A consumer toy brand wants a wind-up dancing robot for gift shops and toy counters, made for it under contract. A child winds it, stands it on a table and watches it dance: the legs slide apart into half a split and close again, the hips wiggle, the arms wave and the head shakes. It must need no batteries and work straight from the pack.

Children from three years up will use it indoors, on bare wood, laminate or a tablecloth. Small fingers must be able to wind it, and winding too far must do no harm. They will also hold it by a limb while it is running. It should hum, not clatter. It mates with no other product.

The brand sells it as an impulse buy, so the price from the factory matters more than repair. Nobody will service it.

| Need | Target or limit |
|---|---|
| Volume | 300,000 a year |
| Price, packed, ex works | US$1.60 at most |
| Room in the pack and in any pose | 130 mm high, 110 mm wide, 50 mm deep at most |
| Mass | 30 g at most |
| Dance from one full wind | 10 s at least |
| Pace | about 15 dance cycles a minute |
| Swing of each leg | 20° at least |
| Swing of each forearm | 30° at least |
| Shake of the head | 15° each way at least |
| Torque to wind it | 30 N·mm at most |
| Table tilted forwards or backwards | stands at 5° |
| Safety | EN 71-1 and ASTM F963, age 3 and over |

The designer's answer:

**One spring, five limbs**

Every movement asked for lies in the plane that faces the child. So all joints can turn on axes that run front to back, and the motor's shafts can run the same way. A winding knob on the side would need a crown gear. I put it on the back at belt height. It then sets the depth: the knob ends 25 mm behind the middle and the hands reach about 18.5 mm in front, 43.5 mm in all.

US$1.60 buys one motor. Cams with a return spring for each limb would add pieces and use up spring torque. Instead, one crank carries two throws on opposite sides, and pins in slots drive every joint both ways. An eccentric with 1.5 mm of throw works a leg rod, and a pin with 1.4 mm works a slider for arms and head. Both plates slide and rock on one fixed guide peg 9.75 mm below the crank. The rocking is useful: it puts the two legs out of step, and that is the hip wiggle.

The eccentric is 8.4 mm across because the crank pin stands on its face: 1.5 + 1.4 + 1.2 = 4.1 mm of radius. Larger would cost torque. At a friction of 0.2 its rim already adds 0.84 mm to the 1.5 mm lever.

**Splits on a table**

The leg rod falls 3 mm and pushes a pin on a 7.9 mm lever above each hip. With the rocking, each leg swings from 0 to 22°. At the rod's lowest point both stand at nearly 19°.

A plain sole would have to scrub 18.5 mm sideways, and its drag would change with every tablecloth. So each boot has two 7.2 mm wheels that roll sideways. They sit 4.8 mm inboard of the hip, because the boot tilts onto its inner edge as the leg goes out. This also keeps the body nearly level: it drops 1.7 mm at 22°, where wheels under the hip would let it drop 3.5 mm.

The body's weight then asks little. At 22° the wheel is 13.7 mm outside the hip, and half of 0.24 N there is 1.6 N·mm a leg. Two legs put less than 0.5 N on the rod, so with friction at the eccentric's rim the crank needs at most 0.5 × (1.5 + 0.84) = 1.2 N·mm for them. At half wind the crank has 9 / 1.25 = 7.2 N·mm, less gear losses and the share of arms and head, which are still to be worked out.

**Arms that wave**

The slider turns the left upper arm through about 12° and the right through 21°. With stiff elbows that would look feeble. A second drive to each elbow costs too much, so each forearm has a short tail whose pin runs in the slot of a link fixed to the torso. The forearm then swings about three times as far as the upper arm: 38° on the left and 57° on the right. The link's slot is tilted, so the same piece, turned rather than mirrored, gives the two arms different gestures.

**The motor**

The mainspring is steel strip 0.15 by 3.6 mm and 274 mm long. It gives 210,000 × 3.6 × 0.15³ / (12 × 274) × 2π = 4.9 N·mm a turn. Winding may take 30 N·mm, and an overwound spring has to give way below that, so I set a full wind at 18 N·mm. The stress is then 6 × 18 / (3.6 × 0.15²) = 1,330 MPa, two thirds of the strength of hardened and tempered strip. Strip of 0.2 mm and the same length would reach 18 N·mm in 1.6 turns, which is two dance cycles, or 8 s. That is too short.

The main gear has 40 teeth and the crank's gear 32, both on one 9-tooth pinion, so the crank turns 1.25 times for each turn of the arbor. About three usable turns make 3 × 1.25 = 3.75 turns of the crank, of which I count on a little over three at full pace.

A child will overwind it. The spring's outer end is therefore a round head in one of three grooves, and it is meant to jump to the next before anything breaks. A ratchet inside the main gear lets the knob wind without turning the train backwards.

For pace, an escapement is cheap but clatters. I step up instead by 40/9 × (31/8)³ = 259 to a soft rotor whose wings spread and rub a drum. At 15 rpm of the crank the rotor turns at about 3,100 rpm. The brake takes 0.023 W at most, so a plastic drum stays cool.

**Layers and materials**

The depth is filled in layers from the back: motor, leg rod, slider, then the slotted tails of arms and neck under the chest. The plates are 1.3 mm thick and stand 0.1 mm apart.

At 300,000 a year everything of odd shape is injection moulded. The shells and limbs are ABS, which is glossy and takes cement, with shell walls of 1.1 to 1.2 mm and draft for the tools. Sliding pieces are acetal. Most of their mates are nylon, ABS or steel, so that unlike materials rub there. But shoulders, hips and neck turn ABS on ABS, and the three fast gear meshes are nylon on nylon: wear and squeak must be tested before these materials are fixed. The nylon eccentric and journal are moulded 0.8% small, because nylon swells in room air. The shafts are plated steel wire, knurled where something is pressed on. Screws and gear pins are bought.

Two things follow for the shapes. The motor's four pegs stand up to 22 mm apart, and two mouldings don't shrink alike. Their sockets are therefore 0.25 mm wider than their pegs, and three crushable ribs in each do the gripping. And where a gate has to lie on a running face, it sits in a well or slot, since its scar would use up an end play of 0.05 mm.

If a limb is held at full wind, the crank's 14.4 N·mm puts about 10 N on the slider at mid-stroke. The slider is also a lever on the guide peg, and at the bottom of the stroke the left arm's pin stands only half as far above that peg as the crank pin does. It then bears about 20 N. On 2.4 mm, with 1.05 mm of lever, that is 15 MPa. Near the ends of an arm's travel the force can be higher, so this has to be tested.

**Building it**

The torso's back is a tray with five moulded posts. The closed motor is pressed in first. Then leg rod, slider and head go on from the front, and after them link, arm and leg of one side and then of the other. Each goes onto something already fixed and in plain sight, with a trace of silicone grease. The front holds the tips of all posts. It is cemented to the upper three and drawn down by one screw. That shuts the toy for good, which the brief allows. There are no cables.

**Check against the brief**

- Size: met. About 115 mm high, 97 mm wide with both arms at their widest, 43.5 mm deep, against 130, 110 and 50 mm.
- Mass: met on estimate, 24 g of 30 g.
- Leg swing: met, 22° each for 20°. Forearms: met, 38° and 57° for 30°. Head: met, about 19° one way and 20° the other for 15°.
- Dance time: about 12 s by my sums. To be tested.
- Pace: the rotor is sized for 15 rpm. To be tested, since it depends on rubber friction.
- Winding torque: 18 N·mm at full wind, and an estimated 24 when the spring's head jumps. To be tested, also by small fingers: the 7.2 mm knob asks 18 / 7.2 = 2.5 N of each of two.
- Tilt: the front wheels stand 7.9 mm ahead of the middle and the centre of mass is about 60 mm up, so it should tip forwards at about 7°. The rear wheels stand 8.9 mm behind, which gives about 8° backwards. To be tested.
- Overwinding, a held limb and noise: to be tested.
- Tablecloth: to be tested. The wheels stand only 0.7 mm below the soles, and must stand lower if these drag.
- Safety: to be tested. The spring is shut in its own pocket inside the torso.
- Volume: to be tested. The processes suit it, but the tools are still to be planned.
- Price: not costed. Pieces, tools, assembly and packing must be priced before release. One motor, one crank, moulded gears, a link and a step gear that are each used twice, and limbs without clutches all serve it.

The weak spots are still open. No limb has a clutch, so a squeeze on the boots reaches the leg pins about six times larger (48 / 7.9); this needs testing first, and the 2.6 mm leg pins must be sized for it. Nothing slips if the knob is forced the way it runs down, so the load on the teeth must be worked out, or the knob made to slip. With a leg closed its wheels stand only 2.7 mm from the middle, so the body can lean about 2.5° until that boot's welt touches the table. If that hinders the dance, the wheels must move outward. And the spring's head passes the wound coils with less than 0.2 mm to spare, so the tolerances of the strip's thickness and the pocket's bore must be added up.

design.py (build123d, millimetres) builds the pieces and their assembly, and ends with product, the parts list, where each made piece names the folder of its shop programs. Its other words: bodies: what moves as one, the first standing still; joins: how the copies of a body hold; joints: a tree, each at 0 in the pose drawn; loops: pins that close a linkage; couples: gears, screws, belts and cables; springs: their two ends; order: each copy with the way it comes from, and how far; show: about six seconds of the product at work; bends: pressed aside as the other moves; yearly: how many are made in a year; spec: the ratings, loads, sizes and flows of such a product; drives: what moves each axis; tools: tool points with their payload. Part 1 of 2:

FILE: design.py
"""Wind-up dancing robot.

A spring motor turns a crank with two throws. Its eccentric works the leg rod, whose fall spreads the legs and
whose sway wiggles the hips. Its pin works the slider, which swings the arms and shakes the head. Each forearm has
a tail whose pin runs in the slot of a fixed link, so that it swings three times as far as its upper arm.

Pieces are drawn as seen from the front: x to the robot's left, y up, z forward from the middle of the torso.
Boots and soles are drawn standing, with z up and the toe toward -y.
"""
import functools
import math

from build123d import *


WALL = 1.1
PLAY, FINE_PLAY = 0.2, 0.15  # across a moulded pivot, and across the pivots and slots that the crank drives
FLOAT = 0.1  # between faces that slide on each other
CRUSH, KNURLED = 0.2, 0.02  # interference across a socket's crush ribs, and of a steel shank under its knurl
DRAFT, TUB_DRAFT, LEAST_DRAFT = 1.0, 0.75, 0.5
CEMENT, LOCATE = 0.05, 0.1  # play across a cemented peg, and across one that only locates
RELIEF, CEMENT_RELIEF = 0.25, 0.2  # room across a peg of a pattern that joins two mouldings, which shrink unlike: dry, and cemented
LEAD = 0.3  # lead-in of pegs and holes
WELL_D, WELL_DRAFT, GATE_SLOT_W = 1.4, 10.0, 1.2  # the wells and slots in which the gates of turning pieces lie
FACE_WELL, WEB_WELL = 0.5, 0.3  # their depth in a face that runs, and in a gear's web, which has room behind it

# Axes, as (x, height)
HIP = (7.5, 52.0)
SHOULDER = (10.0, 77.8)
NECK = (0.0, 84.2)
ARBOR = (0.0, 62.2)
UPPER_ARM = 18.9
LEFT, RIGHT = 1, -1

ARM_POSE = {LEFT: 5.0, RIGHT: 35.9}
LEG_POSE = {LEFT: 11.0, RIGHT: 0.0}
HEAD_POSE = 5.0
CRANK_POSE = 220.0

# Torso: the arcs of its outline as (centre, radius): crotch, hip, waist (hollow), shoulder, crown
TORSO_ARCS = [((0, 65.7), 22.0), ((5.4, 51.4), 6.8), ((23.8, 62.6), -14.0), ((6.85, 76.8), 6.3), ((0, 58.7), 25.6)]
CHEST, WAIST, SEAM, BACK = 11.0, 9.6, 8.0, -11.4
CHEST_STEP, HIP_STEP = 69.6, 57.4
FRONT_EDGE, BACK_EDGE = 0.7, 5.2
BELT_H, BELT_PROUD, BELT_FRONT = 3.9, 0.55, 10.5
WINDOW_W, WINDOW_LOW, WINDOW_HIGH = 9.0, 44.9, 49.9
ARCH_Y, ARCH_R, ARCH_FRONT = 46.4, 2.9, 7.5
HIP_OPENING_Y, HIP_OPENING_BACK, FLOOR_W = 54.8, -3.4, 13.2
ARM_OPENING = [(7.6, 74.4), (16, 74.4), (16, 86), (11.0, 86), (7.6, 80.2)]
TAB_R, TAB_FRONT = 3.2, 9.4
COLLAR_D, COLLAR_HOLE, COLLAR_H = 10.0, 7.6, 0.7
TORSO_SCREW, TORSO_SCREW_HOLE = (0.0, 46.7), 2.0
POST_D, HIP_POST_D, PEG_D, PEG_L = 3.3, 2.6, 1.3, 2.5  # posts of the back, and pegs of the front
NECK_BOSS_R, NECK_BOSS_BACK = 2.3, -1.5  # on the crown, under the head
POST_FLOOR = 0.0  # of the posts' cores
SLIDER_PAD = (1.0, 70.2)
SCREW_D, SCREW_L, SCREW_HEAD, PILOT_D, SCREW_SEAT = 1.7, 6.0, 3.2, 1.35, 1.1

# Layers of the linkage, as (back, front); its pivots and slots get silicone grease
ROD_LAYER, SLIDER_LAYER, FORK_LAYER = (4.2, 5.5), (5.6, 6.9), (7.1, 9.5)
LINK_LAYER, ARM_LAYER = (5.1, 6.4), (6.5, 9.8)
SLEEVE_BACK, NECK_LAYER = 1.6, (4.4, 7.9)
LEVER_LAYER, LEVER_PARTING = (5.7, 8.2), 6.2

# Head, from the neck's axis
HEAD_LOW, HEAD_HIGH, HEAD_LOW_W, HEAD_HIGH_W = 5.1, 29.9, 24.6, 19.0
HEAD_CORNER, HEAD_EDGE, HEAD_WALL = 2.1, 1.5, 1.2
FACE, HEAD_SEAM, HEAD_BACK = 11.6, 4.9, -2.8
EAR_D, EAR_L, EAR_Y = 8.2, 3.1, 19.3
HEAD_SCREWS = [(0, 27.0), (-8.1, 8.8), (8.1, 8.8)]
STEM_W, NECK_R, NECK_BLEND = 5.2, 4.1, 1.5
STEM_CHANNEL_W, STEM_CHANNEL_YS, STEM_CHANNEL_DEPTH = 3.2, (3.3, 6.6), 0.7
SLEEVE_R, HEAD_PEG_Y, HEAD_PEG_D = 2.7, 9.2, 2.4

# Arms. Rows run from the pivot outward: (x, lower edge, upper edge, fullness forward, fullness back, dish, groove)
EYE_R, DOME_R, DOME_BASE, DOME_TOP = 2.7, 3.45, 8.6, 12.6
UPPER_ARM_ROWS = [(0.6, -2.1, 2.45, 1.75, 1.0), (3, -1.9, 3.5, 1.8, 1.0), (6, -1.4, 4.05, 1.9, 1.0), (10.5, -1.2, 4.15, 2.0, 1.0),
                  (14.7, -1.75, 3.65, 2.0, 1.0), (17.8, -2.5, 2.9, 1.9, 1.0)]
ARM_MID, ARM_LEAN, ARM_BEND = 7.7, 2.0, (3.6, 10.6)
SLEEVE_ROWS = [(1.0, -3.6, 1.4, 2.6, 1.1, 0, 0), (4, -3.85, 1.35, 2.6, 1.7, 0, 0.3), (7, -4.1, 1.4, 2.6, 1.8, 0, 2.0),
               (11, -4.4, 2.2, 2.7, 1.9, 0, 2.6), (13.6, -4.5, 3.0, 2.7, 1.9, 0, 1.9), (16, -4.55, 3.75, 2.7, 1.9, 0, 0)]
MITTEN_ROWS = [(15.3, -4.05, 3.0, 2.2, 1.3, 0, 0), (17, -4.3, 3.5, 2.3, 1.65, 0.1, 0), (19, -4.65, 3.95, 2.25, 1.95, 0.9, 0),
               (21.5, -4.95, 4.3, 2.2, 2.1, 1.9, 0), (23.5, -5.0, 4.2, 2.15, 2.1, 1.6, 0), (25.2, -4.6, 3.65, 2.0, 1.9, 0.6, 0),
               (26.6, -3.55, 2.6, 1.6, 1.5, 0, 0), (27.4, -2.2, 1.25, 1.0, 0.95, 0, 0), (27.7, -0.85, -0.1, 0.25, 0.25, 0, 0)]
# The thumb's rows lie askew: (x, y of one edge, x, y of the other, fullness forward, fullness back)
THUMB_ROWS = [(15.6, -2.2, 17.8, -2.6, 1.2, 0.4), (14.8, 0.2, 19.8, -0.6, 2.3, 0.8), (15.7, 3.2, 21.3, 2.2, 2.6, 1.3), (17.3, 5.5, 21.5, 4.6, 2.1, 1.4),
              (18.8, 7.15, 21.15, 6.6, 1.3, 1.0), (19.6, 7.85, 20.9, 7.5, 0.8, 0.6), (20.15, 8.05, 20.5, 7.95, 0.2, 0.15)]
FOREARM_MID, FOREARM_LEAN, CUFF_EDGE = 7.6, 0.35, 0.3
ELBOW_LAYER = (6.7, 8.4)
TAIL, TAIL_ANGLE, TAIL_R, TAIL_PIN_D = 7.1, 115.0, 1.75, 1.8
LINK_ANGLE, LINK_L, LINK_W = 23.0, 14.5, 5.2
LINK_SLOT, LINK_SLOT_TILT, LINK_SLOT_ENDS = 13.4, -16.0, (-2.7, 1.35)  # the tilt keeps both tails 40 degrees off dead centre
ELBOW_PIN_D, ELBOW_PIN_L, ELBOW_HEAD_D, ELBOW_HEAD_H = 1.5, 5.0, 3.0, 0.6

# Legs, from the hip with the sole level. Rows: (y, inner edge, outer edge, fullness forward, fullness back, dish, groove)
BARREL_R, LEG_MID = 2.4, -0.3
THIGH_ROWS = [(-0.6, -1.3, 2.1, 1.8, 1.5, 0, 0), (-4.5, -0.65, 3.75, 2.0, 1.6, 0, 0.4), (-9, -0.5, 3.8, 2.0, 1.6, 0, 1.5), (-13, -0.45, 3.9, 2.0, 1.6, 0, 1.5),
              (-17.5, 0.15, 4.5, 2.0, 1.6, 0, 0.6), (-19.6, 0.7, 4.9, 2.0, 1.6, 0, 0)]
SHIN_ROWS = [(-22.4, 1.35, 5.75, 2.2, 1.7, 0, 0), (-25, 1.2, 6.6, 2.3, 1.8, 0, 1.2), (-29.4, 0.6, 7.3, 2.3, 2.4, 0, 3.0),
             (-33.5, -0.2, 7.75, 2.3, 3.8, 0, 4.1), (-37.6, -0.7, 7.95, 2.3, 5.6, 0, 4.5)]
KNEE, KNEE_R, KNEE_FRONT, KNEE_BACK = (2.7, -21.2), 3.4, 3.9, -4.0
ANKLE = SHIN_ROWS[-1][0]
TENON_X, TENON_W, TENON_T, TENON_L = 3.6, 4.0, 2.0, 4.0

# Boots, from the hip. Levels: (z, inner side, outer side, toe, heel, squareness)
BOOT_LEVELS = [(-49.6, -6.75, 10.75, -13.2, 13.9, 3.0), (-47, -6.6, 10.55, -12.95, 13.65, 3.0), (-44.5, -6.35, 10.2, -12.3, 13.3, 2.9),
               (-42, -5.6, 9.45, -11.1, 12.7, 2.6), (-40, -4.65, 8.85, -9.3, 12.0, 2.45), (-38, -3.3, 8.2, -6.6, 11.1, 2.3),
               (-36.5, -2.2, 7.3, -4.5, 10.2, 2.2), (-35.3, -0.8, 6.2, -3.3, 8.9, 2.2), (-34.7, 0.7, 4.8, -2.0, 7.0, 2.2)]
SOLE_Z, WELT_H, WELT_PROUD, WELT_EDGE = -51.3, 2.4, 0.35, 0.3
LACES, LACE_D, LACE_DROP = (-36.4, -37.4, -38.4), 1.3, 1.2
QUARTER_SEAM, SEAM_D = [(50, -40.6), (70, -42.4), (90, -42.5), (110, -41.2), (135, -39.2), (170, -38.2)], 0.6  # (angle from the toe, z)
CUFF_SEAM, CUFF_D = [(60, -38.4), (78, -39.7), (95, -39.8), (115, -38.8), (140, -37.2), (168, -36.4)], 0.8
HEEL_TAB_Z, HEEL_TAB_SPAN, HEEL_TAB_D = -35.7, 30, 2.0
INSTEP_BEVEL = 25.0  # under the welt's inner edge, which would else meet the table in the splits
WHEEL_X, WHEEL_D, WHEEL_T, WHEEL_YS = -4.8, 7.2, 1.4, (-7.9, 8.9)
WHEEL_GATE = (1.0, -1.8)
AXLE_Z = WHEEL_D / 2 - HIP[1]
AXLE_YS = (-5.7, 6.7)  # its bearings
SOLE_PEGS, SOLE_PEG_D = [(3.4, -7.0), (3.4, 8.4)], 1.8

# Crank: its pin and its eccentric stand opposite each other. Slider and leg rod both slide and rock on the guide peg
THROW, CRANK_PIN_D, ECCENTRIC_THROW, ECCENTRIC_D, JOURNAL_D = 1.4, 2.4, 1.5, 8.4, 3.6
SWELL = 0.008  # of nylon in room air: eccentric and journal are moulded so much under size
GUIDE, GUIDE_D, GUIDE_FRONT, OVERTRAVEL = (0.0, 64.6), 2.6, 8.4, 0.2
# A fork is (its pin, from the crank pin; the slot's direction in the pose; the slot's ends)
ARM_FORK = {LEFT: ((5.5, -4.2), 89, (-1.25, 2.3)), RIGHT: ((-5.4, -3.8), 128, (-0.5, 2.55))}
NECK_FORK = ((-0.4, 3.8), 49, (-0.45, 3.4))
ARM_PIN_D, ARM_PIN_FRONT, NECK_PIN_D, PRONG, NECK_PRONG = 2.4, 8.8, 2.0, 1.3, 1.0
FORK_SLOPE = ((8.3, FORK_LAYER[1]), (13.0, 8.5))  # (from the shoulder, front): the forks thin out under the waist
# The legs' slots lie within 30 degrees of their levers all through the stroke
LEVER, LEVER_ANGLE, LEVER_TIP_R, LEG_PIN_D = 7.9, 111.5, 1.6, 2.6
LEG_SLOT_ANGLE, LEG_SLOT_ENDS, LEG_SLOT_RIMS = 134.0, (-1.4, 2.45), (1.2, 2.2)
ROD_RING, ROD_STEM = 5.25, 6.0

# Spring motor, a precision moulding with bores to 0.02 and centres to 0.03
MODULE, BACKLASH = 0.3, 0.07
MAIN_TEETH, FIRST_TEETH, OUTPUT_TEETH, WHEEL_TEETH, PINION_TEETH = 40, 9, 32, 31, 8
SHIFT = {FIRST_TEETH: 0.3, MAIN_TEETH: -0.3, OUTPUT_TEETH: -0.3, PINION_TEETH: 0.35, WHEEL_TEETH: -0.35}
WHEEL_TOOTH, PINION_TOOTH = (1.15, 1.25), (0.9, 1.45)  # addendum and dedendum, in modules
GEAR_PIN_X = MODULE * (WHEEL_TEETH + PINION_TEETH) / 4
GEAR_PIN_Y = math.sqrt((MODULE * (MAIN_TEETH + FIRST_TEETH) / 2) ** 2 - GEAR_PIN_X ** 2)
OUTPUT_Y = GEAR_PIN_Y + math.sqrt((MODULE * (OUTPUT_TEETH + FIRST_TEETH) / 2) ** 2 - GEAR_PIN_X ** 2)
ARBOR_D, KNOB_SEAT_D, SHAFT_D, GEAR_PIN_D, GEAR_PIN_L = 2.0, 1.7, 1.5, 1.0, 10.0
RUN, END_PLAY = 0.06, 0.05  # across a gear's bearing, and at each end of its hub
PIN_SPARE = 0.3  # under the gear pins, which are pressed to their height, for the length tolerance of ISO 2338
WEB_GATE, RATCHET_GATE = (2.3, 0), (1.8, 65)  # the ratchet's as (radius, angle)
CASE_WALL, CASE_SIDE, CASE_RIM, DECK, CAP_LAYER = 0.8, 0.95, -7.0, (-1.1, -0.3), (3.4, 4.1)
POCKET_D, GEAR_ROOM, WHEEL_ROOM, OUTPUT_ROOM, DRUM_R, DRUM_BACK, DRUM_WALL = 12.6, 6.5, 5.15, 5.3, 4.2, -8.65, 0.9
CASE_PEGS, CAP_PEG_R, LUG_D = [(-6.4, 12.6), (6.4, 12.6), (-4.2, -7.0), (4.2, -7.0)], 7.9, 3.3
MAIN_LAYER, FIRST_WHEEL, WHEEL_FACE, STAGE, SPIGOT_D = (-3.1, -1.2), -4.2, 0.7, 1.25, 1.7
HUB_WALL, HUBS_MEET, ROTOR_LAYER = 0.95, 0.9, (-8.5, -7.2)
RATCHET_R, RATCHET_DEPTH, RATCHET_TEETH, RATCHET_FLOOR, RATCHET_HUB = 4.6, 0.4, 10, -2.3, 2.9
STRIP_T, STRIP_W, SPRING_BACK, COILS, COIL_PITCH, SPRING_OUT, HOOK_R = 0.15, 3.6, -0.25, 9, 0.29, 6.1, 0.7
GROOVES, GROOVE_LIP = 3, 25.0  # the spring's head jumps this lip at full wind, and passes between the wound coils and the pocket's wall
ARBOR_L, ARBOR_FRONT, OUTPUT_L, OUTPUT_FRONT, SHAFT_POINT, SHAFT_STEP = 26.5, 4.0, 12.5, 4.5, 0.15, 0.4
GOVERNOR_HUB, GOVERNOR_FLATS, WING_SPAN, WING_T = 2.8, 2.2, 150, 1.25
KNOB_D, KNOB_L, KNOB_FRONT, KNOB_RIBS = 7.2, 9.6, -15.4, 18


# ---------------------------------------------------------------- shapes that many pieces use

def polar(r, angle, about=(0, 0)):
    return about[0] + r * math.cos(math.radians(angle)), about[1] + r * math.sin(math.radians(angle))


def turned(*points):
    """A solid of revolution about z, through (r, z)."""
    return Solid.revolve(Face(Wire.make_polygon([(r, 0, z) for r, z in points])), 360, Axis.Z)


def peg(d, root, tip, lead=LEAD, draft=0.0):
    """A post that narrows toward its chamfered tip."""
    r = d / 2 - abs(tip - root) * math.tan(math.radians(draft))
    return turned((0, root), (d / 2, root), *([(r, tip - math.copysign(lead, tip - root))] if lead else []), (r - lead * 0.7, tip), (0, tip))


def hole(d, mouth, floor, lead=LEAD, draft=0.0):
    """A hole with a lead-in at its mouth."""
    r = d / 2 - abs(floor - mouth) * math.tan(math.radians(draft))
    return turned((0, mouth), (d / 2 + lead * 0.6, mouth), (d / 2, mouth + math.copysign(lead, floor - mouth)), (r, floor), (0, floor))


def socket(d, mouth, floor):
    """A wide hole for a drafted peg. Only its three ribs touch the peg, which crushes them, unevenly if it stands off centre."""
    tip = mouth + math.copysign(0.1, floor - mouth)
    rib = peg(0.6 + 2 * abs(floor - tip) * math.tan(math.radians(LEAST_DRAFT)), floor, tip, LEAD, LEAST_DRAFT)
    return hole(d + RELIEF, mouth, floor, draft=LEAST_DRAFT) - [rib.moved(Pos(*polar((d - CRUSH) / 2 + 0.3, angle))) for angle in (60, 180, 300)]


def counterbore(mouth, seat, d=SCREW_D + PLAY):
    """The way in for a screw from behind, and its hole through the seat."""
    head, shank = SCREW_HEAD / 2 + 0.15, d / 2
    return turned((0, mouth), (head + (seat - mouth) * math.tan(math.radians(DRAFT)), mouth), (head, seat), (shank, seat), (shank, seat + SCREW_SEAT), (0, seat + SCREW_SEAT))


def well(at, face, depth, d=WELL_D):
    """A gate lies on its floor, so that the scar stays clear of what runs past the face. The depth is signed, into the piece."""
    return peg(d, face, face + depth, 0, WELL_DRAFT).moved(Pos(*at))


def gate_slot(a, b, face, depth):
    """The same across the end of a hub, whose wall is too narrow for a well."""
    return prism(bar(a, GATE_SLOT_W / 2, b), face, face + depth, DRAFT)


def prism(face, z0, z1, draft=0.0):
    """A face of the xy plane raised from z0 to z1; it narrows toward z1 by the draft."""
    face = face.faces()[0].moved(Pos(0, 0, z0))
    if (face.normal_at().Z > 0) != (z1 > z0):
        face = -face
    return Solid.extrude_taper(face, (0, 0, z1 - z0), draft) if draft else Solid.extrude(face, (0, 0, z1 - z0))


def outline(*points):
    return Face(Wire.make_polygon(points))


def oblong(x0, x1, y0, y1):
    return outline((x0, y0), (x1, y0), (x1, y1), (x0, y1))


def bar(a, ra, b, rb=None):
    """Two round ends and the tangents between them."""
    rb = ra if rb is None else rb
    way = math.degrees(math.atan2(b[1] - a[1], b[0] - a[0]))
    turn = math.degrees(math.acos((ra - rb) / math.dist(a, b)))
    a0, a1, b0, b1 = polar(ra, way + turn, a), polar(ra, way - turn, a), polar(rb, way - turn, b), polar(rb, way + turn, b)
    return Face(Wire([Edge.make_three_point_arc(a0, polar(ra, way + 180, a), a1), Edge.make_line(a1, b0),
                      Edge.make_three_point_arc(b0, polar(rb, way, b), b1), Edge.make_line(b1, a0)]))


def pin_slot(a, b, d, mouth, floor):
    """A slot for a pin of that diameter, with a lead-in at its mouth."""
    r = (d + FINE_PLAY) / 2
    return prism(bar(a, r, b), mouth, floor) + prism(bar(a, r + 0.15, b), mouth, mouth + math.copysign(0.25, floor - mouth), 37)


def belt_round(circles):
    """The outline of a belt laid anticlockwise round circles (centre, radius); a negative radius presses it in from outside."""
    normals = [math.degrees(math.atan2(b[1] - a[1], b[0] - a[0]) - math.acos((ra - rb) / math.dist(a, b)))
               for (a, ra), (b, rb) in zip(circles, circles[1:] + circles[:1])]
    edges = []
    for k, (centre, r) in enumerate(circles):
        start, sweep = normals[k - 1], (normals[k] - normals[k - 1]) % math.copysign(360, r)
        onward, onward_r = circles[(k + 1) % len(circles)]
        edges += [Edge.make_three_point_arc(*(polar(r, start + sweep * t, centre) for t in (0, 0.5, 1))),
                  Edge.make_line(polar(r, normals[k], centre), polar(onward_r, normals[k], onward))]
    return Face(Wire(edges))


def rounded(corners, inset=0.0):
    """An anticlockwise outline through corners (x, y, radius), drawn in by inset."""
    arcs = []
    for before, (x, y, r), after in zip(corners[-1:] + corners, corners, corners[1:] + corners[:1]):
        come, go = math.degrees(math.atan2(y - before[1], x - before[0])), math.degrees(math.atan2(after[1] - y, after[0] - x))
        turn = (go - come + 180) % 360 - 180
        hand = math.copysign(1, turn)
        centre = polar(r / math.cos(math.radians(turn / 2)), come + turn / 2 + 90 * hand, (x, y))
        arcs.append([polar(r - inset * hand, come + turn * t - 90 * hand, centre) for t in (0, 0.5, 1)])
    return Face(Wire([e for a, b in zip(arcs, arcs[1:] + arcs[:1]) for e in (Edge.make_three_point_arc(*a), Edge.make_line(a[2], b[0]))]))


def blended(rows, count):
    """Rows at even steps on smooth curves through the given ones, which they never overshoot."""
    steps = [math.dist(a[:5], b[:5]) for a, b in zip(rows, rows[1:])]
    rates = [[(v - u) / h for u, v in zip(a, b)] for a, b, h in zip(rows, rows[1:], steps)]
    slopes = [rates[0], *([2 * p * q / (p + q) if p * q > 0 else 0 for p, q in zip(a, b)] for a, b in zip(rates, rates[1:])), rates[-1]]
    out = []
    for i in range(count):
        s, k = i * sum(steps) / (count - 1), 0
        while k < len(steps) - 1 and s > steps[k]:
            s, k = s - steps[k], k + 1
        t, h = s / steps[k], steps[k]
        out.append([(1 + 2 * t) * (1 - t) ** 2 * a + t * (1 - t) ** 2 * h * p + t * t * (3 - 2 * t) * b + t * t * (t - 1) * h * q
                    for a, b, p, q in zip(rows[k], rows[k + 1], slopes[k], slopes[k + 1])])
    return out


def on_oval(squareness, angle):
    """A point of a unit oval: squareness 2 is a circle, 3 is nearly a rounded square."""
    u, v = polar(1, angle - 90)
    size = (abs(u) ** squareness + abs(v) ** squareness) ** (1 / squareness)
    return u / size, v / size


def oval(squareness):
    return [on_oval(squareness, angle) for angle in range(0, 360, 12)]


def loop(points):
    """A smooth closed curve through the points, in two halves of unlike pace, which a loft then pairs half by half."""
    points, half = [Vector(*p) for p in points], len(points) // 2
    ways = [(points[k + 1] - points[k - 1]) * (2 / 3) - (points[k + 2] - points[k - 2]) / 12 for k in (0, half)]
    return Wire([Edge.make_spline(run, [way / pace for way in ends], parameters=[pace * k for k in range(half + 1)], scale=False)
                 for run, ends, pace in ((points[:half + 1], ways, 1), (points[half:] + points[:1], ways[::-1], 2))])


def limb(rows, mid, count=14, squareness=2.3):
    """A smooth bar through rows (x, y of one edge, x, y of the other, forward, back, dish, groove), widest at z = mid(x)."""
    sections = []
    for x0, y0, x1, y1, forward, back, *hollows in blended(rows, count):
        dish, groove = hollows or (0, 0)
        points = []
        for u, v in oval(squareness):
            x, y, dip = x0 + (x1 - x0) * (u + 1) / 2, y0 + (y1 - y0) * (u + 1) / 2, math.cos(min(abs(u) / 0.8, 1) * math.pi / 2) ** 2
            points.append((x, y, mid(x) + (forward * v - dish * dip if v > 0 else back * v + groove * dip)))
        sections.append(loop(points))
    return Solid.make_loft(sections)


def along_x(rows):
    return [(x, y0, x, y1, *rest) for x, y0, y1, *rest in rows]


def along_y(rows):
    return [(x0, y, x1, y, *rest) for y, x0, x1, *rest in rows]


def dome(r, base, shoulder, top):
    """A barrel with a domed end."""
    crown = Edge.make_spline([Vector(r, 0, shoulder), Vector(0.7 * r, 0, shoulder + 0.68 * (top - shoulder)), Vector(0, 0, top)],
                             tangents=[Vector(-0.05, 0, 1), Vector(-1, 0, 0)])
    corners = [(0, 0, top), (0, 0, base), (r + (shoulder - base) * math.tan(math.radians(DRAFT)), 0, base), (r, 0, shoulder)]
    return Solid.revolve(Face(Wire([crown, *(Edge.make_line(a, b) for a, b in zip(corners, corners[1:]))])), 360, Axis.Z)


def handed(part, side):
    return part if side == LEFT else part.mirror(Plane.YZ)



CRANK = (0.0, ARBOR[1] + OUTPUT_Y)
CRANK_PIN, ECCENTRIC = polar(THROW, CRANK_POSE, CRANK), polar(-ECCENTRIC_THROW, CRANK_POSE, CRANK)
SLIDER_ROCK, ROD_ROCK = (-math.degrees(math.atan(x / (y - GUIDE[1]))) for x, y in (CRANK_PIN, ECCENTRIC))


def placed(point, origin, angle):
    """A point of a piece that stands at origin, turned by angle."""
    return polar(point[1], angle + 90, polar(point[0], angle, origin))


def drawn(point, origin, angle):
    """Where a point lies in a piece that stands at origin, turned by angle."""
    return placed((point[0] - origin[0], point[1] - origin[1]), (0, 0), -angle)


def on_slider(point):
    return placed(point, CRANK_PIN, SLIDER_ROCK)


def sided(point, side):
    return side * point[0], point[1]


def fork_slot(fork, pivot, angle, side=LEFT):
    """The ends of a fork's slot, as drawn in its left-hand lever, which stands on pivot at angle."""
    pin, way, ends = fork
    return [drawn(sided(polar(s, way, on_slider(pin)), side), pivot, angle) for s in ends]


def leg_pin(side):
    return polar(LEVER, LEVER_ANGLE + LEG_POSE[side], HIP)


def elbow(side):
    return polar(UPPER_ARM, ARM_POSE[side], SHOULDER)


def link_slot_angle(side):
    return LINK_ANGLE + side * LINK_SLOT_TILT


def forearm_angle(side, arm=None):
    """The forearm's direction in the pose, or when the upper arm stands at that angle: its tail's pin lies in the link's slot."""
    way = link_slot_angle(side)
    _, off = drawn(polar(UPPER_ARM, ARM_POSE[side] if arm is None else arm), polar(LINK_SLOT, LINK_ANGLE), way)
    return way + 180 + math.degrees(math.asin(off / TAIL)) - TAIL_ANGLE


# ---------------------------------------------------------------- torso

def torso_outline(inset=0.0):
    arcs = TORSO_ARCS + [(sided(centre, RIGHT), r) for centre, r in TORSO_ARCS[-2:0:-1]]
    return belt_round([(centre, r - inset) for centre, r in arcs])


def front_relief(inset=0.0):
    """All that lies behind the front's face, which steps back to the waist."""
    low, high = ARBOR[1] - BELT_H / 2 - 0.2, ARBOR[1] + BELT_H / 2 + 0.4
    side = rounded([(30, -20, 2), (95, -20, 2), (95, CHEST, 2), (CHEST_STEP, CHEST, 2.5), (high, WAIST, 1.5), (low, WAIST, 1.5), (HIP_STEP, CHEST, 2), (30, CHEST, 2)], inset)
    return Solid.extrude(Plane.YZ.offset(-20) * side, (40, 0, 0))


@functools.cache
def tub(inset=0.0):
    """The body of the torso's back."""
    body = prism(torso_outline(inset), SEAM, BACK + inset, TUB_DRAFT)
    return body.fillet(BACK_EDGE - inset, body.faces().sort_by(Axis.Z)[0].edges())


def belt_band():
    return oblong(-15, 15, ARBOR[1] - BELT_H / 2, ARBOR[1] + BELT_H / 2)


def belt_plan():
    (x, _), r = TORSO_ARCS[2]
    return belt_band() & oblong(-x - r - BELT_PROUD, x + r + BELT_PROUD, 0, 100)


def arch(r, low):
    """A round top on two flared legs."""
    a, b = polar(r, 12, (0, ARCH_Y)), polar(r, 168, (0, ARCH_Y))
    foot = a[0] + (a[1] - low) * math.tan(math.radians(12))
    corners = [b, (-foot, low), (foot, low), a]
    return Face(Wire([Edge.make_three_point_arc(a, (0, ARCH_Y + r), b), *(Edge.make_line(p, q) for p, q in zip(corners, corners[1:]))]))


def window():
    half = WINDOW_W / 2
    return prism(rounded([(half, WINDOW_LOW, 0.4), (half, WINDOW_HIGH, 0.4), (-half, WINDOW_HIGH, 0.4), (-half, WINDOW_LOW, 0.4)]), CHEST, ARCH_FRONT, DRAFT)


def arm_openings(z0, z1):
    return [handed(prism(outline(*ARM_OPENING), z0, z1, DRAFT), side) for side in (LEFT, RIGHT)]


def hip_openings(z0, z1):
    return [prism(oblong(side * FLOOR_W / 2, side * 16, 40, HIP_OPENING_Y), z0, z1) for side in (LEFT, RIGHT)]


def on_link(side):
    return Location(sided(SHOULDER, side), 90 - side * (90 - LINK_ANGLE))


TUNNEL_END = HIP_OPENING_BACK + SCREW_L + 0.4
INSIDE = CHEST - WALL
POSTS = [(SHOULDER, INSIDE), (sided(SHOULDER, RIGHT), INSIDE), (NECK, SEAM)]  # place, and where each meets the front
HIP_POST_TIP = HIP_POST_D - 2 * (LEVER_LAYER[1] - HIP_OPENING_BACK) * math.tan(math.radians(LEAST_DRAFT))
LINK_SEAT, NECK_SEAT, SLIDER_ROOF = LINK_LAYER[0] - END_PLAY, SLEEVE_BACK - FLOAT, SLIDER_LAYER[1] + FLOAT


@functools.cache
def make_torso_front():
    within_wall = prism(torso_outline(WALL / 2), SEAM, CHEST)
    with BuildPart() as front:
        add(prism(torso_outline(), SEAM, CHEST + 1, DRAFT))
        add(front_relief(), mode=Mode.INTERSECT)
        crosses_face = lambda e: abs(e.center().X) < 0.01 and WINDOW_HIGH < e.center().Y < SHOULDER[1]
        fillet([e for e in front.edges() if e.bounding_box().min.Z > SEAM + 0.5 and not crosses_face(e)], FRONT_EDGE)
        belt = prism(belt_plan(), SEAM, BELT_FRONT, DRAFT)
        add(belt.fillet(0.3, belt.faces().sort_by(Axis.Z)[-1].edges()))
        with Locations(NECK):
            tab = peg(2 * TAB_R, SEAM, TAB_FRONT, 0, DRAFT)
            add(tab.fillet(0.5, tab.faces().sort_by(Axis.Z)[-1].edges()))
        add(prism(torso_outline(WALL), SEAM, CHEST, DRAFT) & front_relief(WALL), mode=Mode.SUBTRACT)
        add(arm_openings(SEAM, INSIDE) + hip_openings(SEAM, INSIDE), mode=Mode.SUBTRACT)
        # The floor between the legs, whose kerbs stop the thighs, and on it the arch that takes the screw
        kerb = [(FLOOR_W / 2, 40), (FLOOR_W / 2, WINDOW_LOW + 1.5), (FLOOR_W / 2 - 1.3, WINDOW_LOW + 1.5), (FLOOR_W / 2 - 1.8, WINDOW_LOW + 0.5)]
        floor = outline(*kerb, *(sided(p, RIGHT) for p in reversed(kerb)))
        add(prism(floor, SEAM, HIP_OPENING_BACK, TUB_DRAFT) & tub())
        add(prism(floor, SEAM, INSIDE + 0.1) & within_wall)
        add(prism(arch(ARCH_R, WINDOW_LOW - 0.3), ARCH_FRONT, HIP_OPENING_BACK, TUB_DRAFT))
        add(window(), mode=Mode.SUBTRACT)
        add(prism(arch(ARCH_R - 0.95, WINDOW_LOW + 0.1), ARCH_FRONT, TUNNEL_END, DRAFT), mode=Mode.SUBTRACT)
        with Locations(TORSO_SCREW):
            add(hole(PILOT_D, HIP_OPENING_BACK, TUNNEL_END - 0.9, draft=LEAST_DRAFT), mode=Mode.SUBTRACT)
        # The three upper posts of the back are cemented to these pegs and to the face round them
        add(peg(POST_D + 0.5, SEAM, INSIDE + 0.1, 0).moved(Pos(*NECK)) & within_wall)
        for point, root in POSTS:
            with Locations(point):
                add(peg(PEG_D, root, root - PEG_L))
        # Sockets for the hips' posts and the guide peg; the guide's socket and a pad keep motor and slider down
        with Locations(HIP, sided(HIP, RIGHT)):
            add(peg(HIP_POST_TIP + RELIEF + 1.9, INSIDE, LEVER_LAYER[1] + FLOAT, 0))
            add(hole(HIP_POST_TIP + RELIEF, LEVER_LAYER[1] + FLOAT, INSIDE), mode=Mode.SUBTRACT)
        with Locations(GUIDE):
            add(peg(GUIDE_D + 2.0, WAIST - WALL / 2, SLIDER_ROOF, 0))
            add(hole(GUIDE_D + LOCATE, SLIDER_ROOF, GUIDE_FRONT + END_PLAY), mode=Mode.SUBTRACT)
        with Locations(SLIDER_PAD):
            add(prism(bar((0, -0.5), 0.5, (0, 0.5)), INSIDE + 0.1, SLIDER_ROOF))
    return front.part


def torso_bores():
    """What is formed from behind: the collar's opening and the screw's counterbore."""
    return [hole(COLLAR_HOLE, BACK - COLLAR_H, BACK + WALL + 0.1, draft=DRAFT).moved(Pos(*ARBOR)),
            counterbore(BACK, HIP_OPENING_BACK - SCREW_SEAT, TORSO_SCREW_HOLE).moved(Pos(*TORSO_SCREW))]


def back_openings():
    """For arms, neck and legs; behind each arm a notch holds its link still."""
    notch = prism(oblong(0, 7, -(LINK_W + CEMENT) / 2, (LINK_W + CEMENT) / 2), LINK_LAYER[1], LINK_SEAT)
    return [*arm_openings(SEAM, LINK_LAYER[1]), *(notch.moved(on_link(side)) for side in (LEFT, RIGHT)),
            prism(oblong(-NECK_R - 0.35, NECK_R + 0.35, 81, 88), SEAM, NECK_LAYER[0] - PLAY, DRAFT),
            prism(oblong(-SLEEVE_R - 0.35, SLEEVE_R + 0.35, 81, 88), SEAM, NECK_SEAT, DRAFT),
            prism(oblong(-16, 16, 40, HIP_OPENING_Y), SEAM, HIP_OPENING_BACK, TUB_DRAFT)]


COVER_BACK = CASE_RIM - CASE_WALL
MOTOR_SEAT = COVER_BACK - 0.9


@functools.cache
def make_torso_back():
    with BuildPart() as back:
        add(tub())
        add(tub(-BELT_PROUD) & prism(belt_band(), SEAM, BACK - 1, LEAST_DRAFT))
        with Locations(ARBOR):
            add(peg(COLLAR_D, BACK + 1.5, BACK - COLLAR_H, 0.4, DRAFT))
        with Locations(NECK):
            add(peg(2 * NECK_BOSS_R, NECK_SEAT, NECK_BOSS_BACK, 0.8, DRAFT))
        # The feet of the posts and the bosses for the motor's pegs and the screw stand in the room
        with BuildPart(mode=Mode.SUBTRACT):
            add(tub(WALL))
            with Locations(SHOULDER, sided(SHOULDER, RIGHT)):
                add(peg(POST_D + 0.8, BACK, LINK_SEAT, 0, LEAST_DRAFT), mode=Mode.SUBTRACT)
            with Locations(NECK):
                add(peg(POST_D + 0.6, BACK, NECK_SEAT, 0, LEAST_DRAFT), mode=Mode.SUBTRACT)
            with Locations(HIP, sided(HIP, RIGHT)):
                add(peg(HIP_POST_D + 0.2, BACK, HIP_OPENING_BACK, 0, LEAST_DRAFT), mode=Mode.SUBTRACT)
                with PolarLocations(0, 2, angular_range=180):
                    add(prism(bar((-1.8, 0), 0.53, (1.8, 0)), BACK, HIP_OPENING_BACK, LEAST_DRAFT), mode=Mode.SUBTRACT)
            with Locations(*(placed(p, ARBOR, 0) for p in CASE_PEGS)):
                add(peg(LUG_D + 0.1, BACK, MOTOR_SEAT, 0, DRAFT), mode=Mode.SUBTRACT)
            with Locations(TORSO_SCREW):
                add(peg(SCREW_HEAD + 2.6, BACK, HIP_OPENING_BACK, 0, DRAFT), mode=Mode.SUBTRACT)
        add(back_openings(), mode=Mode.SUBTRACT)
        add(torso_bores(), mode=Mode.SUBTRACT)
        # Every limb turns on a post of the back, whose tip the front holds
        for (point, tip), root in zip(POSTS, (LINK_SEAT, LINK_SEAT, NECK_SEAT)):
            with Locations(point):
                add(peg(POST_D, root, tip, 0.2, LEAST_DRAFT))
                add(hole(PEG_D + CEMENT_RELIEF, tip, POST_FLOOR, 0.2, LEAST_DRAFT), mode=Mode.SUBTRACT)
        with Locations(HIP, sided(HIP, RIGHT)):
            add(peg(HIP_POST_D, HIP_OPENING_BACK, INSIDE - FLOAT, draft=LEAST_DRAFT))
        with Locations(*(placed(p, ARBOR, 0) for p in CASE_PEGS)):
            add(socket(PEG_D - 0.04, MOTOR_SEAT, BACK + WALL), mode=Mode.SUBTRACT)
    return back.part


# ---------------------------------------------------------------- head

HEAD_SLANT = math.degrees(math.atan((HEAD_LOW_W - HEAD_HIGH_W) / 2 / (HEAD_HIGH - HEAD_LOW)))


@functools.cache
def head_half(way, inset=0.0):
    """The front (way 1) or the back (way -1) of the head with its two half ears."""
    corners = [(HEAD_LOW_W / 2, HEAD_LOW), (HEAD_HIGH_W / 2, HEAD_HIGH), (-HEAD_HIGH_W / 2, HEAD_HIGH), (-HEAD_LOW_W / 2, HEAD_LOW)]
    cheek = HEAD_LOW_W / 2 - (EAR_Y - HEAD_LOW) * math.tan(math.radians(HEAD_SLANT))
    r, tip, edge = EAR_D / 2 - inset, EAR_L - inset, max(0.9 - inset / 2, 0.3)
    with BuildPart() as half:
        add(prism(rounded([(x, y, HEAD_CORNER) for x, y in corners], inset), HEAD_SEAM, (FACE if way > 0 else HEAD_BACK) - way * inset, DRAFT))
        fillet(half.faces().sort_by(Axis.Z)[-(way > 0)].edges(), max(HEAD_EDGE - inset, 0.5))
        ear = turned((0, -2.5), (r, -2.5), (r, tip - 0.15), (0, tip))
        ear = ear.fillet(edge, [e for e in ear.edges().filter_by(GeomType.CIRCLE) if e.center().Z > 0])
        for side in (LEFT, RIGHT):
            axis = Plane((side * cheek, EAR_Y, HEAD_SEAM), x_dir=(0, 0, -way), z_dir=(*sided(polar(1, HEAD_SLANT), side), 0))
            add((axis * ear) & prism(oblong(-20, 20, 0, 40), HEAD_SEAM, HEAD_SEAM + way * 10))
    return half.part


def stem_notch():
    return prism(oblong(-STEM_W / 2 - 0.05, STEM_W / 2 + 0.05, HEAD_LOW - 1, HEAD_LOW + 2), *NECK_LAYER)


HEAD_SPIGOT = 0.6  # the front's bosses enter the back's
HEAD_SEAT = HEAD_SEAM - HEAD_SPIGOT - SCREW_SEAT


@functools.cache
def make_head_front():
    inside = FACE - HEAD_WALL
    with BuildPart() as head:
        add(head_half(1))
        add(head_half(1, HEAD_WALL), mode=Mode.SUBTRACT)
        add(stem_notch(), mode=Mode.SUBTRACT)
        with Locations(*HEAD_SCREWS):
            add(peg(3.6, inside, HEAD_SEAM - HEAD_SPIGOT, 0.2, LEAST_DRAFT))
            add(hole(PILOT_D, HEAD_SEAM - HEAD_SPIGOT, inside - 0.6), mode=Mode.SUBTRACT)
        # The neck's seat and peg
        with Locations((0, HEAD_PEG_Y)):
            add(prism(bar((-1.7, 0), 0.5, (1.7, 0)), inside, NECK_LAYER[1]))
            add(peg(HEAD_PEG_D, inside, NECK_LAYER[0] - PEG_L, draft=LEAST_DRAFT))
    return head.part


def head_counterbores():
    return [counterbore(HEAD_BACK, HEAD_SEAT).moved(Pos(*p)) for p in HEAD_SCREWS]


@functools.cache
def make_head_back():
    with BuildPart() as head:
        add(head_half(-1))
        with BuildPart(mode=Mode.SUBTRACT):
            add(head_half(-1, HEAD_WALL))
            with Locations(*HEAD_SCREWS):
                add(peg(5.7, HEAD_BACK, HEAD_SEAM, 0, DRAFT), mode=Mode.SUBTRACT)
            add(prism(bar((0, HEAD_LOW), 1.0, (0, HEAD_PEG_Y)), HEAD_BACK, NECK_LAYER[0], LEAST_DRAFT), mode=Mode.SUBTRACT)
        add(head_counterbores(), mode=Mode.SUBTRACT)
        add(stem_notch(), mode=Mode.SUBTRACT)
        # The screws press this boss against the neck, and it holds the tip of the front's peg
        with Locations((0, HEAD_PEG_Y)):
            add(peg(HEAD_PEG_D + 2.0, HEAD_BACK + HEAD_WALL, NECK_LAYER[0], 0, LEAST_DRAFT))
            add(hole(HEAD_PEG_D, NECK_LAYER[0], HEAD_BACK + HEAD_WALL, draft=LEAST_DRAFT), mode=Mode.SUBTRACT)
        with Locations(*HEAD_SCREWS):
            add(hole(3.7, HEAD_SEAM, HEAD_SEAM - HEAD_SPIGOT, 0.2), mode=Mode.SUBTRACT)
    return head.part

@functools.cache
def make_neck():
    low, high = fork_slot(NECK_FORK, NECK, -HEAD_POSE)
    rim = (NECK_PIN_D + FINE_PLAY) / 2 + NECK_PRONG
    with BuildPart() as neck:
        with BuildSketch(Plane.XY.offset(NECK_LAYER[0])) as plan:
            Circle(NECK_R)
            add(bar((0, 0), STEM_W / 2, (0, HEAD_PEG_Y)))
            add(oblong(-5, 5, -5, -1.2), mode=Mode.SUBTRACT)
            fillet([v for v in plan.vertices() if abs(abs(v.X) - STEM_W / 2) < 0.01 and 0 < v.Y < NECK_R], NECK_BLEND)
        extrude(amount=NECK_LAYER[1] - NECK_LAYER[0])
        add(prism(oblong(-STEM_CHANNEL_W / 2, STEM_CHANNEL_W / 2, *STEM_CHANNEL_YS), NECK_LAYER[1], NECK_LAYER[1] - STEM_CHANNEL_DEPTH, 5), mode=Mode.SUBTRACT)
        # The long sleeve keeps the head from nodding, and the fork in its layer
        add(peg(2 * SLEEVE_R, FORK_LAYER[0], SLEEVE_BACK, 0, LEAST_DRAFT))
        add(peg(2 * SLEEVE_R, FORK_LAYER[0], NECK_LAYER[1], 0))
        add(prism(bar(low, rim, high), *FORK_LAYER))
        add(prism(bar((0, 0), SLEEVE_R - 0.1, high, rim - 0.1), FORK_LAYER[0], NECK_LAYER[1]))
        add(pin_slot(low, high, NECK_PIN_D, *FORK_LAYER), mode=Mode.SUBTRACT)
        add(hole(POST_D + FINE_PLAY, SLEEVE_BACK, NECK_LAYER[1], 0.2, LEAST_DRAFT), mode=Mode.SUBTRACT)
        with Locations((0, HEAD_PEG_Y)):
            add(hole(HEAD_PEG_D + CEMENT, NECK_LAYER[1], NECK_LAYER[0]), mode=Mode.SUBTRACT)
    return neck.part


# ---------------------------------------------------------------- arms

def arm_mid(x):
    """The upper arm leans forward once it has left the torso."""
    t = min(max((x - ARM_BEND[0]) / (ARM_BEND[1] - ARM_BEND[0]), 0), 1)
    return ARM_MID + ARM_LEAN * t * t * (3 - 2 * t)


def forearm_mid(x):
    return FOREARM_MID + FOREARM_LEAN * x


ELBOW_PIN_Z = ELBOW_LAYER[0] - 0.1


@functools.cache
def make_upper_arm(side):
    low, high = fork_slot(ARM_FORK[side], SHOULDER, ARM_POSE[side], side)
    rim = (ARM_PIN_D + FINE_PLAY) / 2 + PRONG
    with BuildPart() as arm:
        add(limb(along_x(UPPER_ARM_ROWS), arm_mid, 18))
        with Locations((UPPER_ARM, 0)):
            add(turned((0, 10.3), (DOME_R + 0.05, 10.3), (DOME_R + 0.9, DOME_TOP), (0, DOME_TOP)), mode=Mode.SUBTRACT)
            add(dome(DOME_R, DOME_BASE, 10.2, DOME_TOP))
            add(hole(ELBOW_PIN_D - KNURLED, DOME_BASE, ELBOW_PIN_Z + ELBOW_PIN_L), mode=Mode.SUBTRACT)
        add(peg(2 * EYE_R, *ARM_LAYER, 0))
        # The slotted tail
        tail = prism(bar(low, rim, high), *FORK_LAYER) + prism(bar((0, 0), EYE_R - 0.5, high, rim - 0.5), *FORK_LAYER)
        add(tail & turned((0, 0), (FORK_SLOPE[1][0] + 2, 0), (FORK_SLOPE[1][0] + 2, FORK_SLOPE[1][1]), *reversed(FORK_SLOPE), (0, FORK_LAYER[1])))
        add(pin_slot(low, high, ARM_PIN_D, *FORK_LAYER), mode=Mode.SUBTRACT)
        add(hole(POST_D + FINE_PLAY - 0.05, *ARM_LAYER, 0.2, LEAST_DRAFT), mode=Mode.SUBTRACT)
    return handed(arm.part, side)


@functools.cache
def make_forearm(side):
    tail = polar(TAIL, TAIL_ANGLE)
    with BuildPart() as arm:
        add(limb(along_x(SLEEVE_ROWS), forearm_mid, 12))
        fillet(arm.faces().sort_by(Axis.X)[-1].edges(), CUFF_EDGE)
        add(limb(along_x(MITTEN_ROWS), forearm_mid, 20))
        add(limb(THUMB_ROWS, forearm_mid, 14, 2.0))
        add(peg(2 * DOME_R + 0.55, ELBOW_LAYER[1], DOME_TOP, 0, -DRAFT), mode=Mode.SUBTRACT)
        add(prism(belt_round([((0, 0), DOME_R + 0.05), (tail, TAIL_R)]), *ELBOW_LAYER))
        with Locations(tail):
            add(peg(TAIL_PIN_D, ELBOW_LAYER[0], LINK_LAYER[0] - 1.2))
        add(hole(ELBOW_PIN_D + PLAY, *ELBOW_LAYER, 0.2), mode=Mode.SUBTRACT)
    return handed(arm.part, side)


@functools.cache
def make_arm_link():
    with BuildPart() as link:
        with BuildSketch(Plane.XY.offset(LINK_LAYER[0])):
            add(bar((0, 0), LINK_W / 2, (LINK_L, 0)))
        extrude(amount=LINK_LAYER[1] - LINK_LAYER[0])
        fillet(link.faces().sort_by(Axis.Z)[0].edges(), 0.3)
        add(pin_slot(*(polar(s, LINK_SLOT_TILT, (LINK_SLOT, 0)) for s in LINK_SLOT_ENDS), TAIL_PIN_D, *reversed(LINK_LAYER)), mode=Mode.SUBTRACT)
        add(hole(POST_D + LOCATE, *LINK_LAYER, 0.2), mode=Mode.SUBTRACT)
    return link.part


@functools.cache
def make_elbow_pin():
    """Its tip is knurled."""
    with BuildPart() as pin:
        add(peg(ELBOW_PIN_D, 0, ELBOW_PIN_L, 0.25))
        add(peg(ELBOW_HEAD_D, 0, -ELBOW_HEAD_H, 0.2))
    return pin.part


# ---------------------------------------------------------------- legs

def tenon(grow=0.0):
    return oblong(TENON_X - TENON_W / 2 - grow, TENON_X + TENON_W / 2 + grow, -LEG_MID - TENON_T / 2 - grow, -LEG_MID + TENON_T / 2 + grow)


STANDING = Rot(-90, 0, 0)  # a boot's frame in its leg's
BARREL_BACK = HIP_OPENING_BACK + FLOAT


@functools.cache
def make_leg(side):
    tip = polar(LEVER, LEVER_ANGLE)
    with BuildPart() as leg:
        add(limb(along_y(THIGH_ROWS), lambda x: LEG_MID, 12))
        add(limb(along_y(SHIN_ROWS), lambda x: LEG_MID, 12))
        with Locations(Location((TENON_X, ANKLE, LEG_MID), (DRAFT, 0, 0))):
            Box(12, 2, 8, align=(Align.CENTER, Align.MAX, Align.MAX), mode=Mode.SUBTRACT)
        with Locations(KNEE):
            add(dome(KNEE_R, LEG_MID, KNEE_FRONT - 1.9, KNEE_FRONT))
            add(peg(2 * KNEE_R + 0.08, LEG_MID, KNEE_BACK, 0.3, DRAFT))
            add(hole(2 * (KNEE_R - 1.25), KNEE_BACK, KNEE_FRONT - 2.0, draft=DRAFT), mode=Mode.SUBTRACT)
        # Each half of the hip's barrel is widest where the mould parts: at the thigh below, at the lever above
        for widest, y in ((LEG_MID, -5), (LEVER_PARTING, 5)):
            for end in (LEVER_LAYER[1], BARREL_BACK):
                add(peg(2 * BARREL_R, widest, end, 0, TUB_DRAFT) & prism(oblong(-5, 5, 0, y), widest, end))
        # The lever with its pin for the leg rod, and the tenon that is cemented into the boot
        add(prism(bar((0, 0), BARREL_R - 0.2, tip, LEVER_TIP_R), *LEVER_LAYER))
        with Locations(tip):
            add(peg(LEG_PIN_D, LEVER_LAYER[0], ROD_LAYER[0] + END_PLAY, 0.2))
        plug = prism(tenon(), ANKLE + 0.1, ANKLE - TENON_L)
        add(STANDING * plug.chamfer(LEAD, None, plug.faces().sort_by(Axis.Z)[0].edges()))
        add(hole(HIP_POST_D + FINE_PLAY, BARREL_BACK, LEVER_LAYER[1], 0.2, LEAST_DRAFT), mode=Mode.SUBTRACT)
    return handed(leg.part, side)


def boot_level(z):
    """The boot's level at any height."""
    levels = blended(BOOT_LEVELS, 60)
    low, high = next((a, b) for a, b in zip(levels, levels[1:]) if b[0] >= z)
    return [a + (b - a) * (z - low[0]) / (high[0] - low[0]) for a, b in zip(low, high)]


def level_point(level, angle, inset=0.0):
    """A point of a level's outline: angle 0 is the heel, 90 the outer side, 180 the toe."""
    z, x0, x1, y0, y1, squareness = level
    u, v = on_oval(squareness, angle)
    return Vector((x0 + x1) / 2 + u * ((x1 - x0) / 2 - inset), (y0 + y1) / 2 - v * ((y1 - y0) / 2 - inset), z)


def level_points(level, inset=0.0):
    return [level_point(level, angle, inset) for angle in range(0, 360, 10)]


def boot_band(inset, z0, z1, draft=DRAFT):
    """The boot's plan, drawn in by inset at z0."""
    more = (z1 - z0) * math.tan(math.radians(draft))
    return Solid.make_loft([loop(level_points((z, *BOOT_LEVELS[0][1:]), i)) for z, i in ((z0, inset), (z1, inset + more))])


@functools.cache
def boot_body(wall=0.0):
    """The boot's upper; with a wall, the room inside, down to the sole."""
    levels = BOOT_LEVELS
    if wall:
        levels = [(SOLE_Z - 1, *(v + d for v, d in zip(levels[0][1:], (-0.1, 0.1, -0.1, 0.1, 0)))), *levels[1:-1]]
        sunk = [wall * max(z + 46, 0) / 12 for z, *_ in levels]
        levels = [(z - s, x0 + wall, x1 - wall, y0 + wall + s / 3, y1 - wall, n) for (z, x0, x1, y0, y1, n), s in zip(levels, sunk)]
    return Solid.make_loft([loop(level_points(level)) for level in blended(levels, 16)])


def bead(path, d):
    """A ridge that fades out at both ends; path lies on the surface, as (point, outward normal)."""
    rings = []
    for k, (point, normal) in enumerate(path):
        way = (path[min(k + 1, len(path) - 1)][0] - path[max(k - 1, 0)][0]).normalized()
        sunk = d * (0.17 + 0.42 * abs(2 * k / (len(path) - 1) - 1) ** 4)
        rings.append(Wire.make_circle(d / 2, Plane(point - normal * sunk, x_dir=(way * normal.dot(way) - normal).normalized(), z_dir=way)))
    return Solid.make_loft(rings)


def on_boot(z, angle):
    """A point of the boot's surface, and its normal."""
    point = lambda z, angle: level_point(boot_level(z), angle)
    return point(z, angle), (point(z + 0.2, angle) - point(z - 0.2, angle)).cross(point(z, angle + 3) - point(z, angle - 3)).normalized()


def wheel_slots():
    return [prism(oblong(-9, WHEEL_X + WHEEL_D / 2 + 0.4, y - WHEEL_T / 2 - 0.3, y + WHEEL_T / 2 + 0.3), SOLE_Z, AXLE_Z + WHEEL_D / 2 + 0.3, DRAFT) for y in WHEEL_YS]


def instep_bevel():
    """All that lies within 0.4 of the table when the leg is spread by the bevel's angle."""
    corners = [placed(p, (WHEEL_X, AXLE_Z), -INSTEP_BEVEL) for p in ((-2, 0.4 - WHEEL_D / 2), (-2, -5), (2, -5), (2, 0.4 - WHEEL_D / 2))]
    return Solid.extrude(Plane.XZ.offset(-20) * outline(*corners), (0, -40, 0))


def axle_slot():
    """The axle drops in from below."""
    section = bar((WHEEL_X, AXLE_Z), (SHAFT_D + PLAY) / 2, (WHEEL_X, SOLE_Z - 2), (SHAFT_D + PLAY) / 2 + 0.1)
    return Solid.extrude(Plane.XZ.offset(-WHEEL_YS[0]) * section, (0, WHEEL_YS[1] - WHEEL_YS[0], 0))


def ankle_socket():
    """The shin's seat and the tenon's socket."""
    _, x0, x1, forward, back, *_ = SHIN_ROWS[-1]
    seat = [((x0 + x1) / 2 + u * ((x1 - x0) / 2 + 0.1), -LEG_MID - v * ((forward if v > 0 else back) + 0.1), 0) for u, v in oval(2.3)]
    return [prism(Face(loop(seat)), ANKLE, ANKLE + 5), prism(tenon(CEMENT), ANKLE, ANKLE - TENON_L - 0.3)]


SOLE_TOP = SOLE_Z + WALL


@functools.cache
def left_boot():
    with BuildPart() as boot:
        add(boot_body())
        welt = boot_band(-WELT_PROUD, SOLE_Z, SOLE_Z + WELT_H)
        add(welt.fillet(WELT_EDGE, welt.faces().sort_by(Axis.Z)[-1].edges()))
        for z in LACES:
            add(bead([on_boot(z - LACE_DROP * (a / 64) ** 2, 180 + a) for a in range(-64, 65, 8)], LACE_D))
        # The seams of quarters and cuff run from the laces down both sides and up to a tab on the heel
        for side in (LEFT, RIGHT):
            for seam, d in ((QUARTER_SEAM, SEAM_D), (CUFF_SEAM, CUFF_D)):
                add(bead([on_boot(z, 180 + side * a) for a, z in blended(seam, 17)], d))
        add(bead([on_boot(HEEL_TAB_Z, a) for a in range(-HEEL_TAB_SPAN, HEEL_TAB_SPAN + 1, 10)], HEEL_TAB_D))
        # The ankle's block, the sole's bosses and the axle's bearings stand in the room
        with BuildPart(mode=Mode.SUBTRACT):
            add(boot_body(WALL))
            add(prism(oblong(-2.0, 10, -3.3, 7.2), -33, ANKLE - WALL, DRAFT), mode=Mode.SUBTRACT)
            add(prism(tenon(1.2), ANKLE, ANKLE - TENON_L - 0.3, DRAFT), mode=Mode.SUBTRACT)
            with Locations(*SOLE_PEGS):
                add(peg(4.2, -34, SOLE_TOP, 0, LEAST_DRAFT), mode=Mode.SUBTRACT)
            for y in AXLE_YS:
                add(prism(oblong(-8, WHEEL_X + 2.2, y - 0.7, y + 0.7), -38, SOLE_TOP, LEAST_DRAFT), mode=Mode.SUBTRACT)
        add([*wheel_slots(), instep_bevel()], mode=Mode.SUBTRACT)
        add(ankle_socket(), mode=Mode.SUBTRACT)
        add(axle_slot(), mode=Mode.SUBTRACT)
        with Locations(*SOLE_PEGS):
            add(hole(SOLE_PEG_D + CEMENT, SOLE_TOP, SOLE_TOP + 8.5, draft=LEAST_DRAFT), mode=Mode.SUBTRACT)
    return boot.part


def make_boot(side):
    return handed(left_boot(), side)


@functools.cache
def make_sole(side):
    """It is cemented into the boot, and its two pads keep the axle in."""
    with BuildPart() as sole:
        add(boot_band(WALL + 0.1, SOLE_Z, SOLE_TOP, 2))
        add(wheel_slots(), mode=Mode.SUBTRACT)
        with Locations(*SOLE_PEGS):
            add(peg(SOLE_PEG_D, SOLE_TOP, SOLE_TOP + 3.2, draft=LEAST_DRAFT))
        for y in AXLE_YS:
            add(prism(oblong(WHEEL_X - 0.3, WHEEL_X + 0.7, y - 0.6, y + 0.6), SOLE_TOP, AXLE_Z - (SHAFT_D + PLAY) / 2))
    return handed(sole.part, side)


@functools.cache
def make_wheel():
    with BuildPart() as wheel:
        Cylinder(WHEEL_D / 2, WHEEL_T)
        fillet(wheel.edges().filter_by(GeomType.CIRCLE), 0.4)
        add(hole(SHAFT_D - KNURLED, WHEEL_T / 2, -WHEEL_T / 2, 0.2), mode=Mode.SUBTRACT)
        add(well(WHEEL_GATE, -WHEEL_T / 2, FACE_WELL), mode=Mode.SUBTRACT)
    return wheel.part


AXLE_L = WHEEL_YS[1] - WHEEL_YS[0] + WHEEL_T


@functools.cache
def make_shaft(length):
    """Wire, pointed at both ends and knurled where something is pressed on."""
    with BuildPart() as shaft:
        Cylinder(SHAFT_D / 2, length, align=(Align.CENTER, Align.CENTER, Align.MAX))
        chamfer(shaft.edges().filter_by(GeomType.CIRCLE), SHAFT_POINT)
    return shaft.part


# ---------------------------------------------------------------- crank, slider and leg rod

def guide_slot(throw):
    """The ends of the slot for the guide peg, below an eye on the crank."""
    return [(0, GUIDE[1] - CRANK[1] + way * (throw + OVERTRAVEL)) for way in (-1, 1)]


@functools.cache
def make_slider():
    foot, top = guide_slot(THROW)
    pins = [(NECK_FORK[0], NECK_PIN_D, FORK_LAYER[1]), *((ARM_FORK[side][0], ARM_PIN_D, ARM_PIN_FRONT) for side in (RIGHT, LEFT))]
    neck, right, left = ((point, d / 2 + 0.5) for point, d, _ in pins)
    with BuildPart() as slider:
        with BuildSketch(Plane.XY.offset(SLIDER_LAYER[0])):
            add(belt_round([neck, right, (foot, GUIDE_D / 2 + 1.05), left]))
        extrude(amount=SLIDER_LAYER[1] - SLIDER_LAYER[0])
        for point, d, tip in pins:
            with Locations(point):
                add(peg(d, SLIDER_LAYER[1], tip, 0.2))
        add(pin_slot(foot, top, GUIDE_D, *SLIDER_LAYER), mode=Mode.SUBTRACT)
        add(hole(CRANK_PIN_D + FINE_PLAY, *SLIDER_LAYER, 0.2), mode=Mode.SUBTRACT)
    return slider.part


def by_leg_slot(along, across=0.0):
    """A point of the leg rod, from where the left leg's pin lies in the pose: up along its slot, and outward across it."""
    return placed((along, -across), drawn(leg_pin(LEFT), ECCENTRIC, ROD_ROCK), LEG_SLOT_ANGLE)


@functools.cache
def make_leg_rod():
    """Its slots are open below, to clear the hips. The wide outer rims take a hand that squeezes the legs."""
    (mouth, top), (inner, outer) = LEG_SLOT_ENDS, (rim + (LEG_PIN_D + FINE_PLAY) / 2 for rim in LEG_SLOT_RIMS)
    half = [(*by_leg_slot(mouth, -inner), 0.6), (*by_leg_slot(mouth, outer), 1.0), (ROD_STEM / 2, -ROD_RING / 2, 0.5)]
    with BuildPart() as rod:
        with BuildSketch(Plane.XY.offset(ROD_LAYER[0])):
            Circle(ROD_RING)
            add(rounded(half + [(-x, y, r) for x, y, r in reversed(half)]))
        extrude(amount=ROD_LAYER[1] - ROD_LAYER[0])
        add(hole(ECCENTRIC_D + FINE_PLAY, *ROD_LAYER, 0.2), mode=Mode.SUBTRACT)
        add(pin_slot(*guide_slot(ECCENTRIC_THROW), GUIDE_D, *ROD_LAYER), mode=Mode.SUBTRACT)
        for side in (LEFT, RIGHT):
            add(pin_slot(*(sided(by_leg_slot(s), side) for s in (mouth - 1, top)), LEG_PIN_D, *reversed(ROD_LAYER)), mode=Mode.SUBTRACT)
    return rod.part
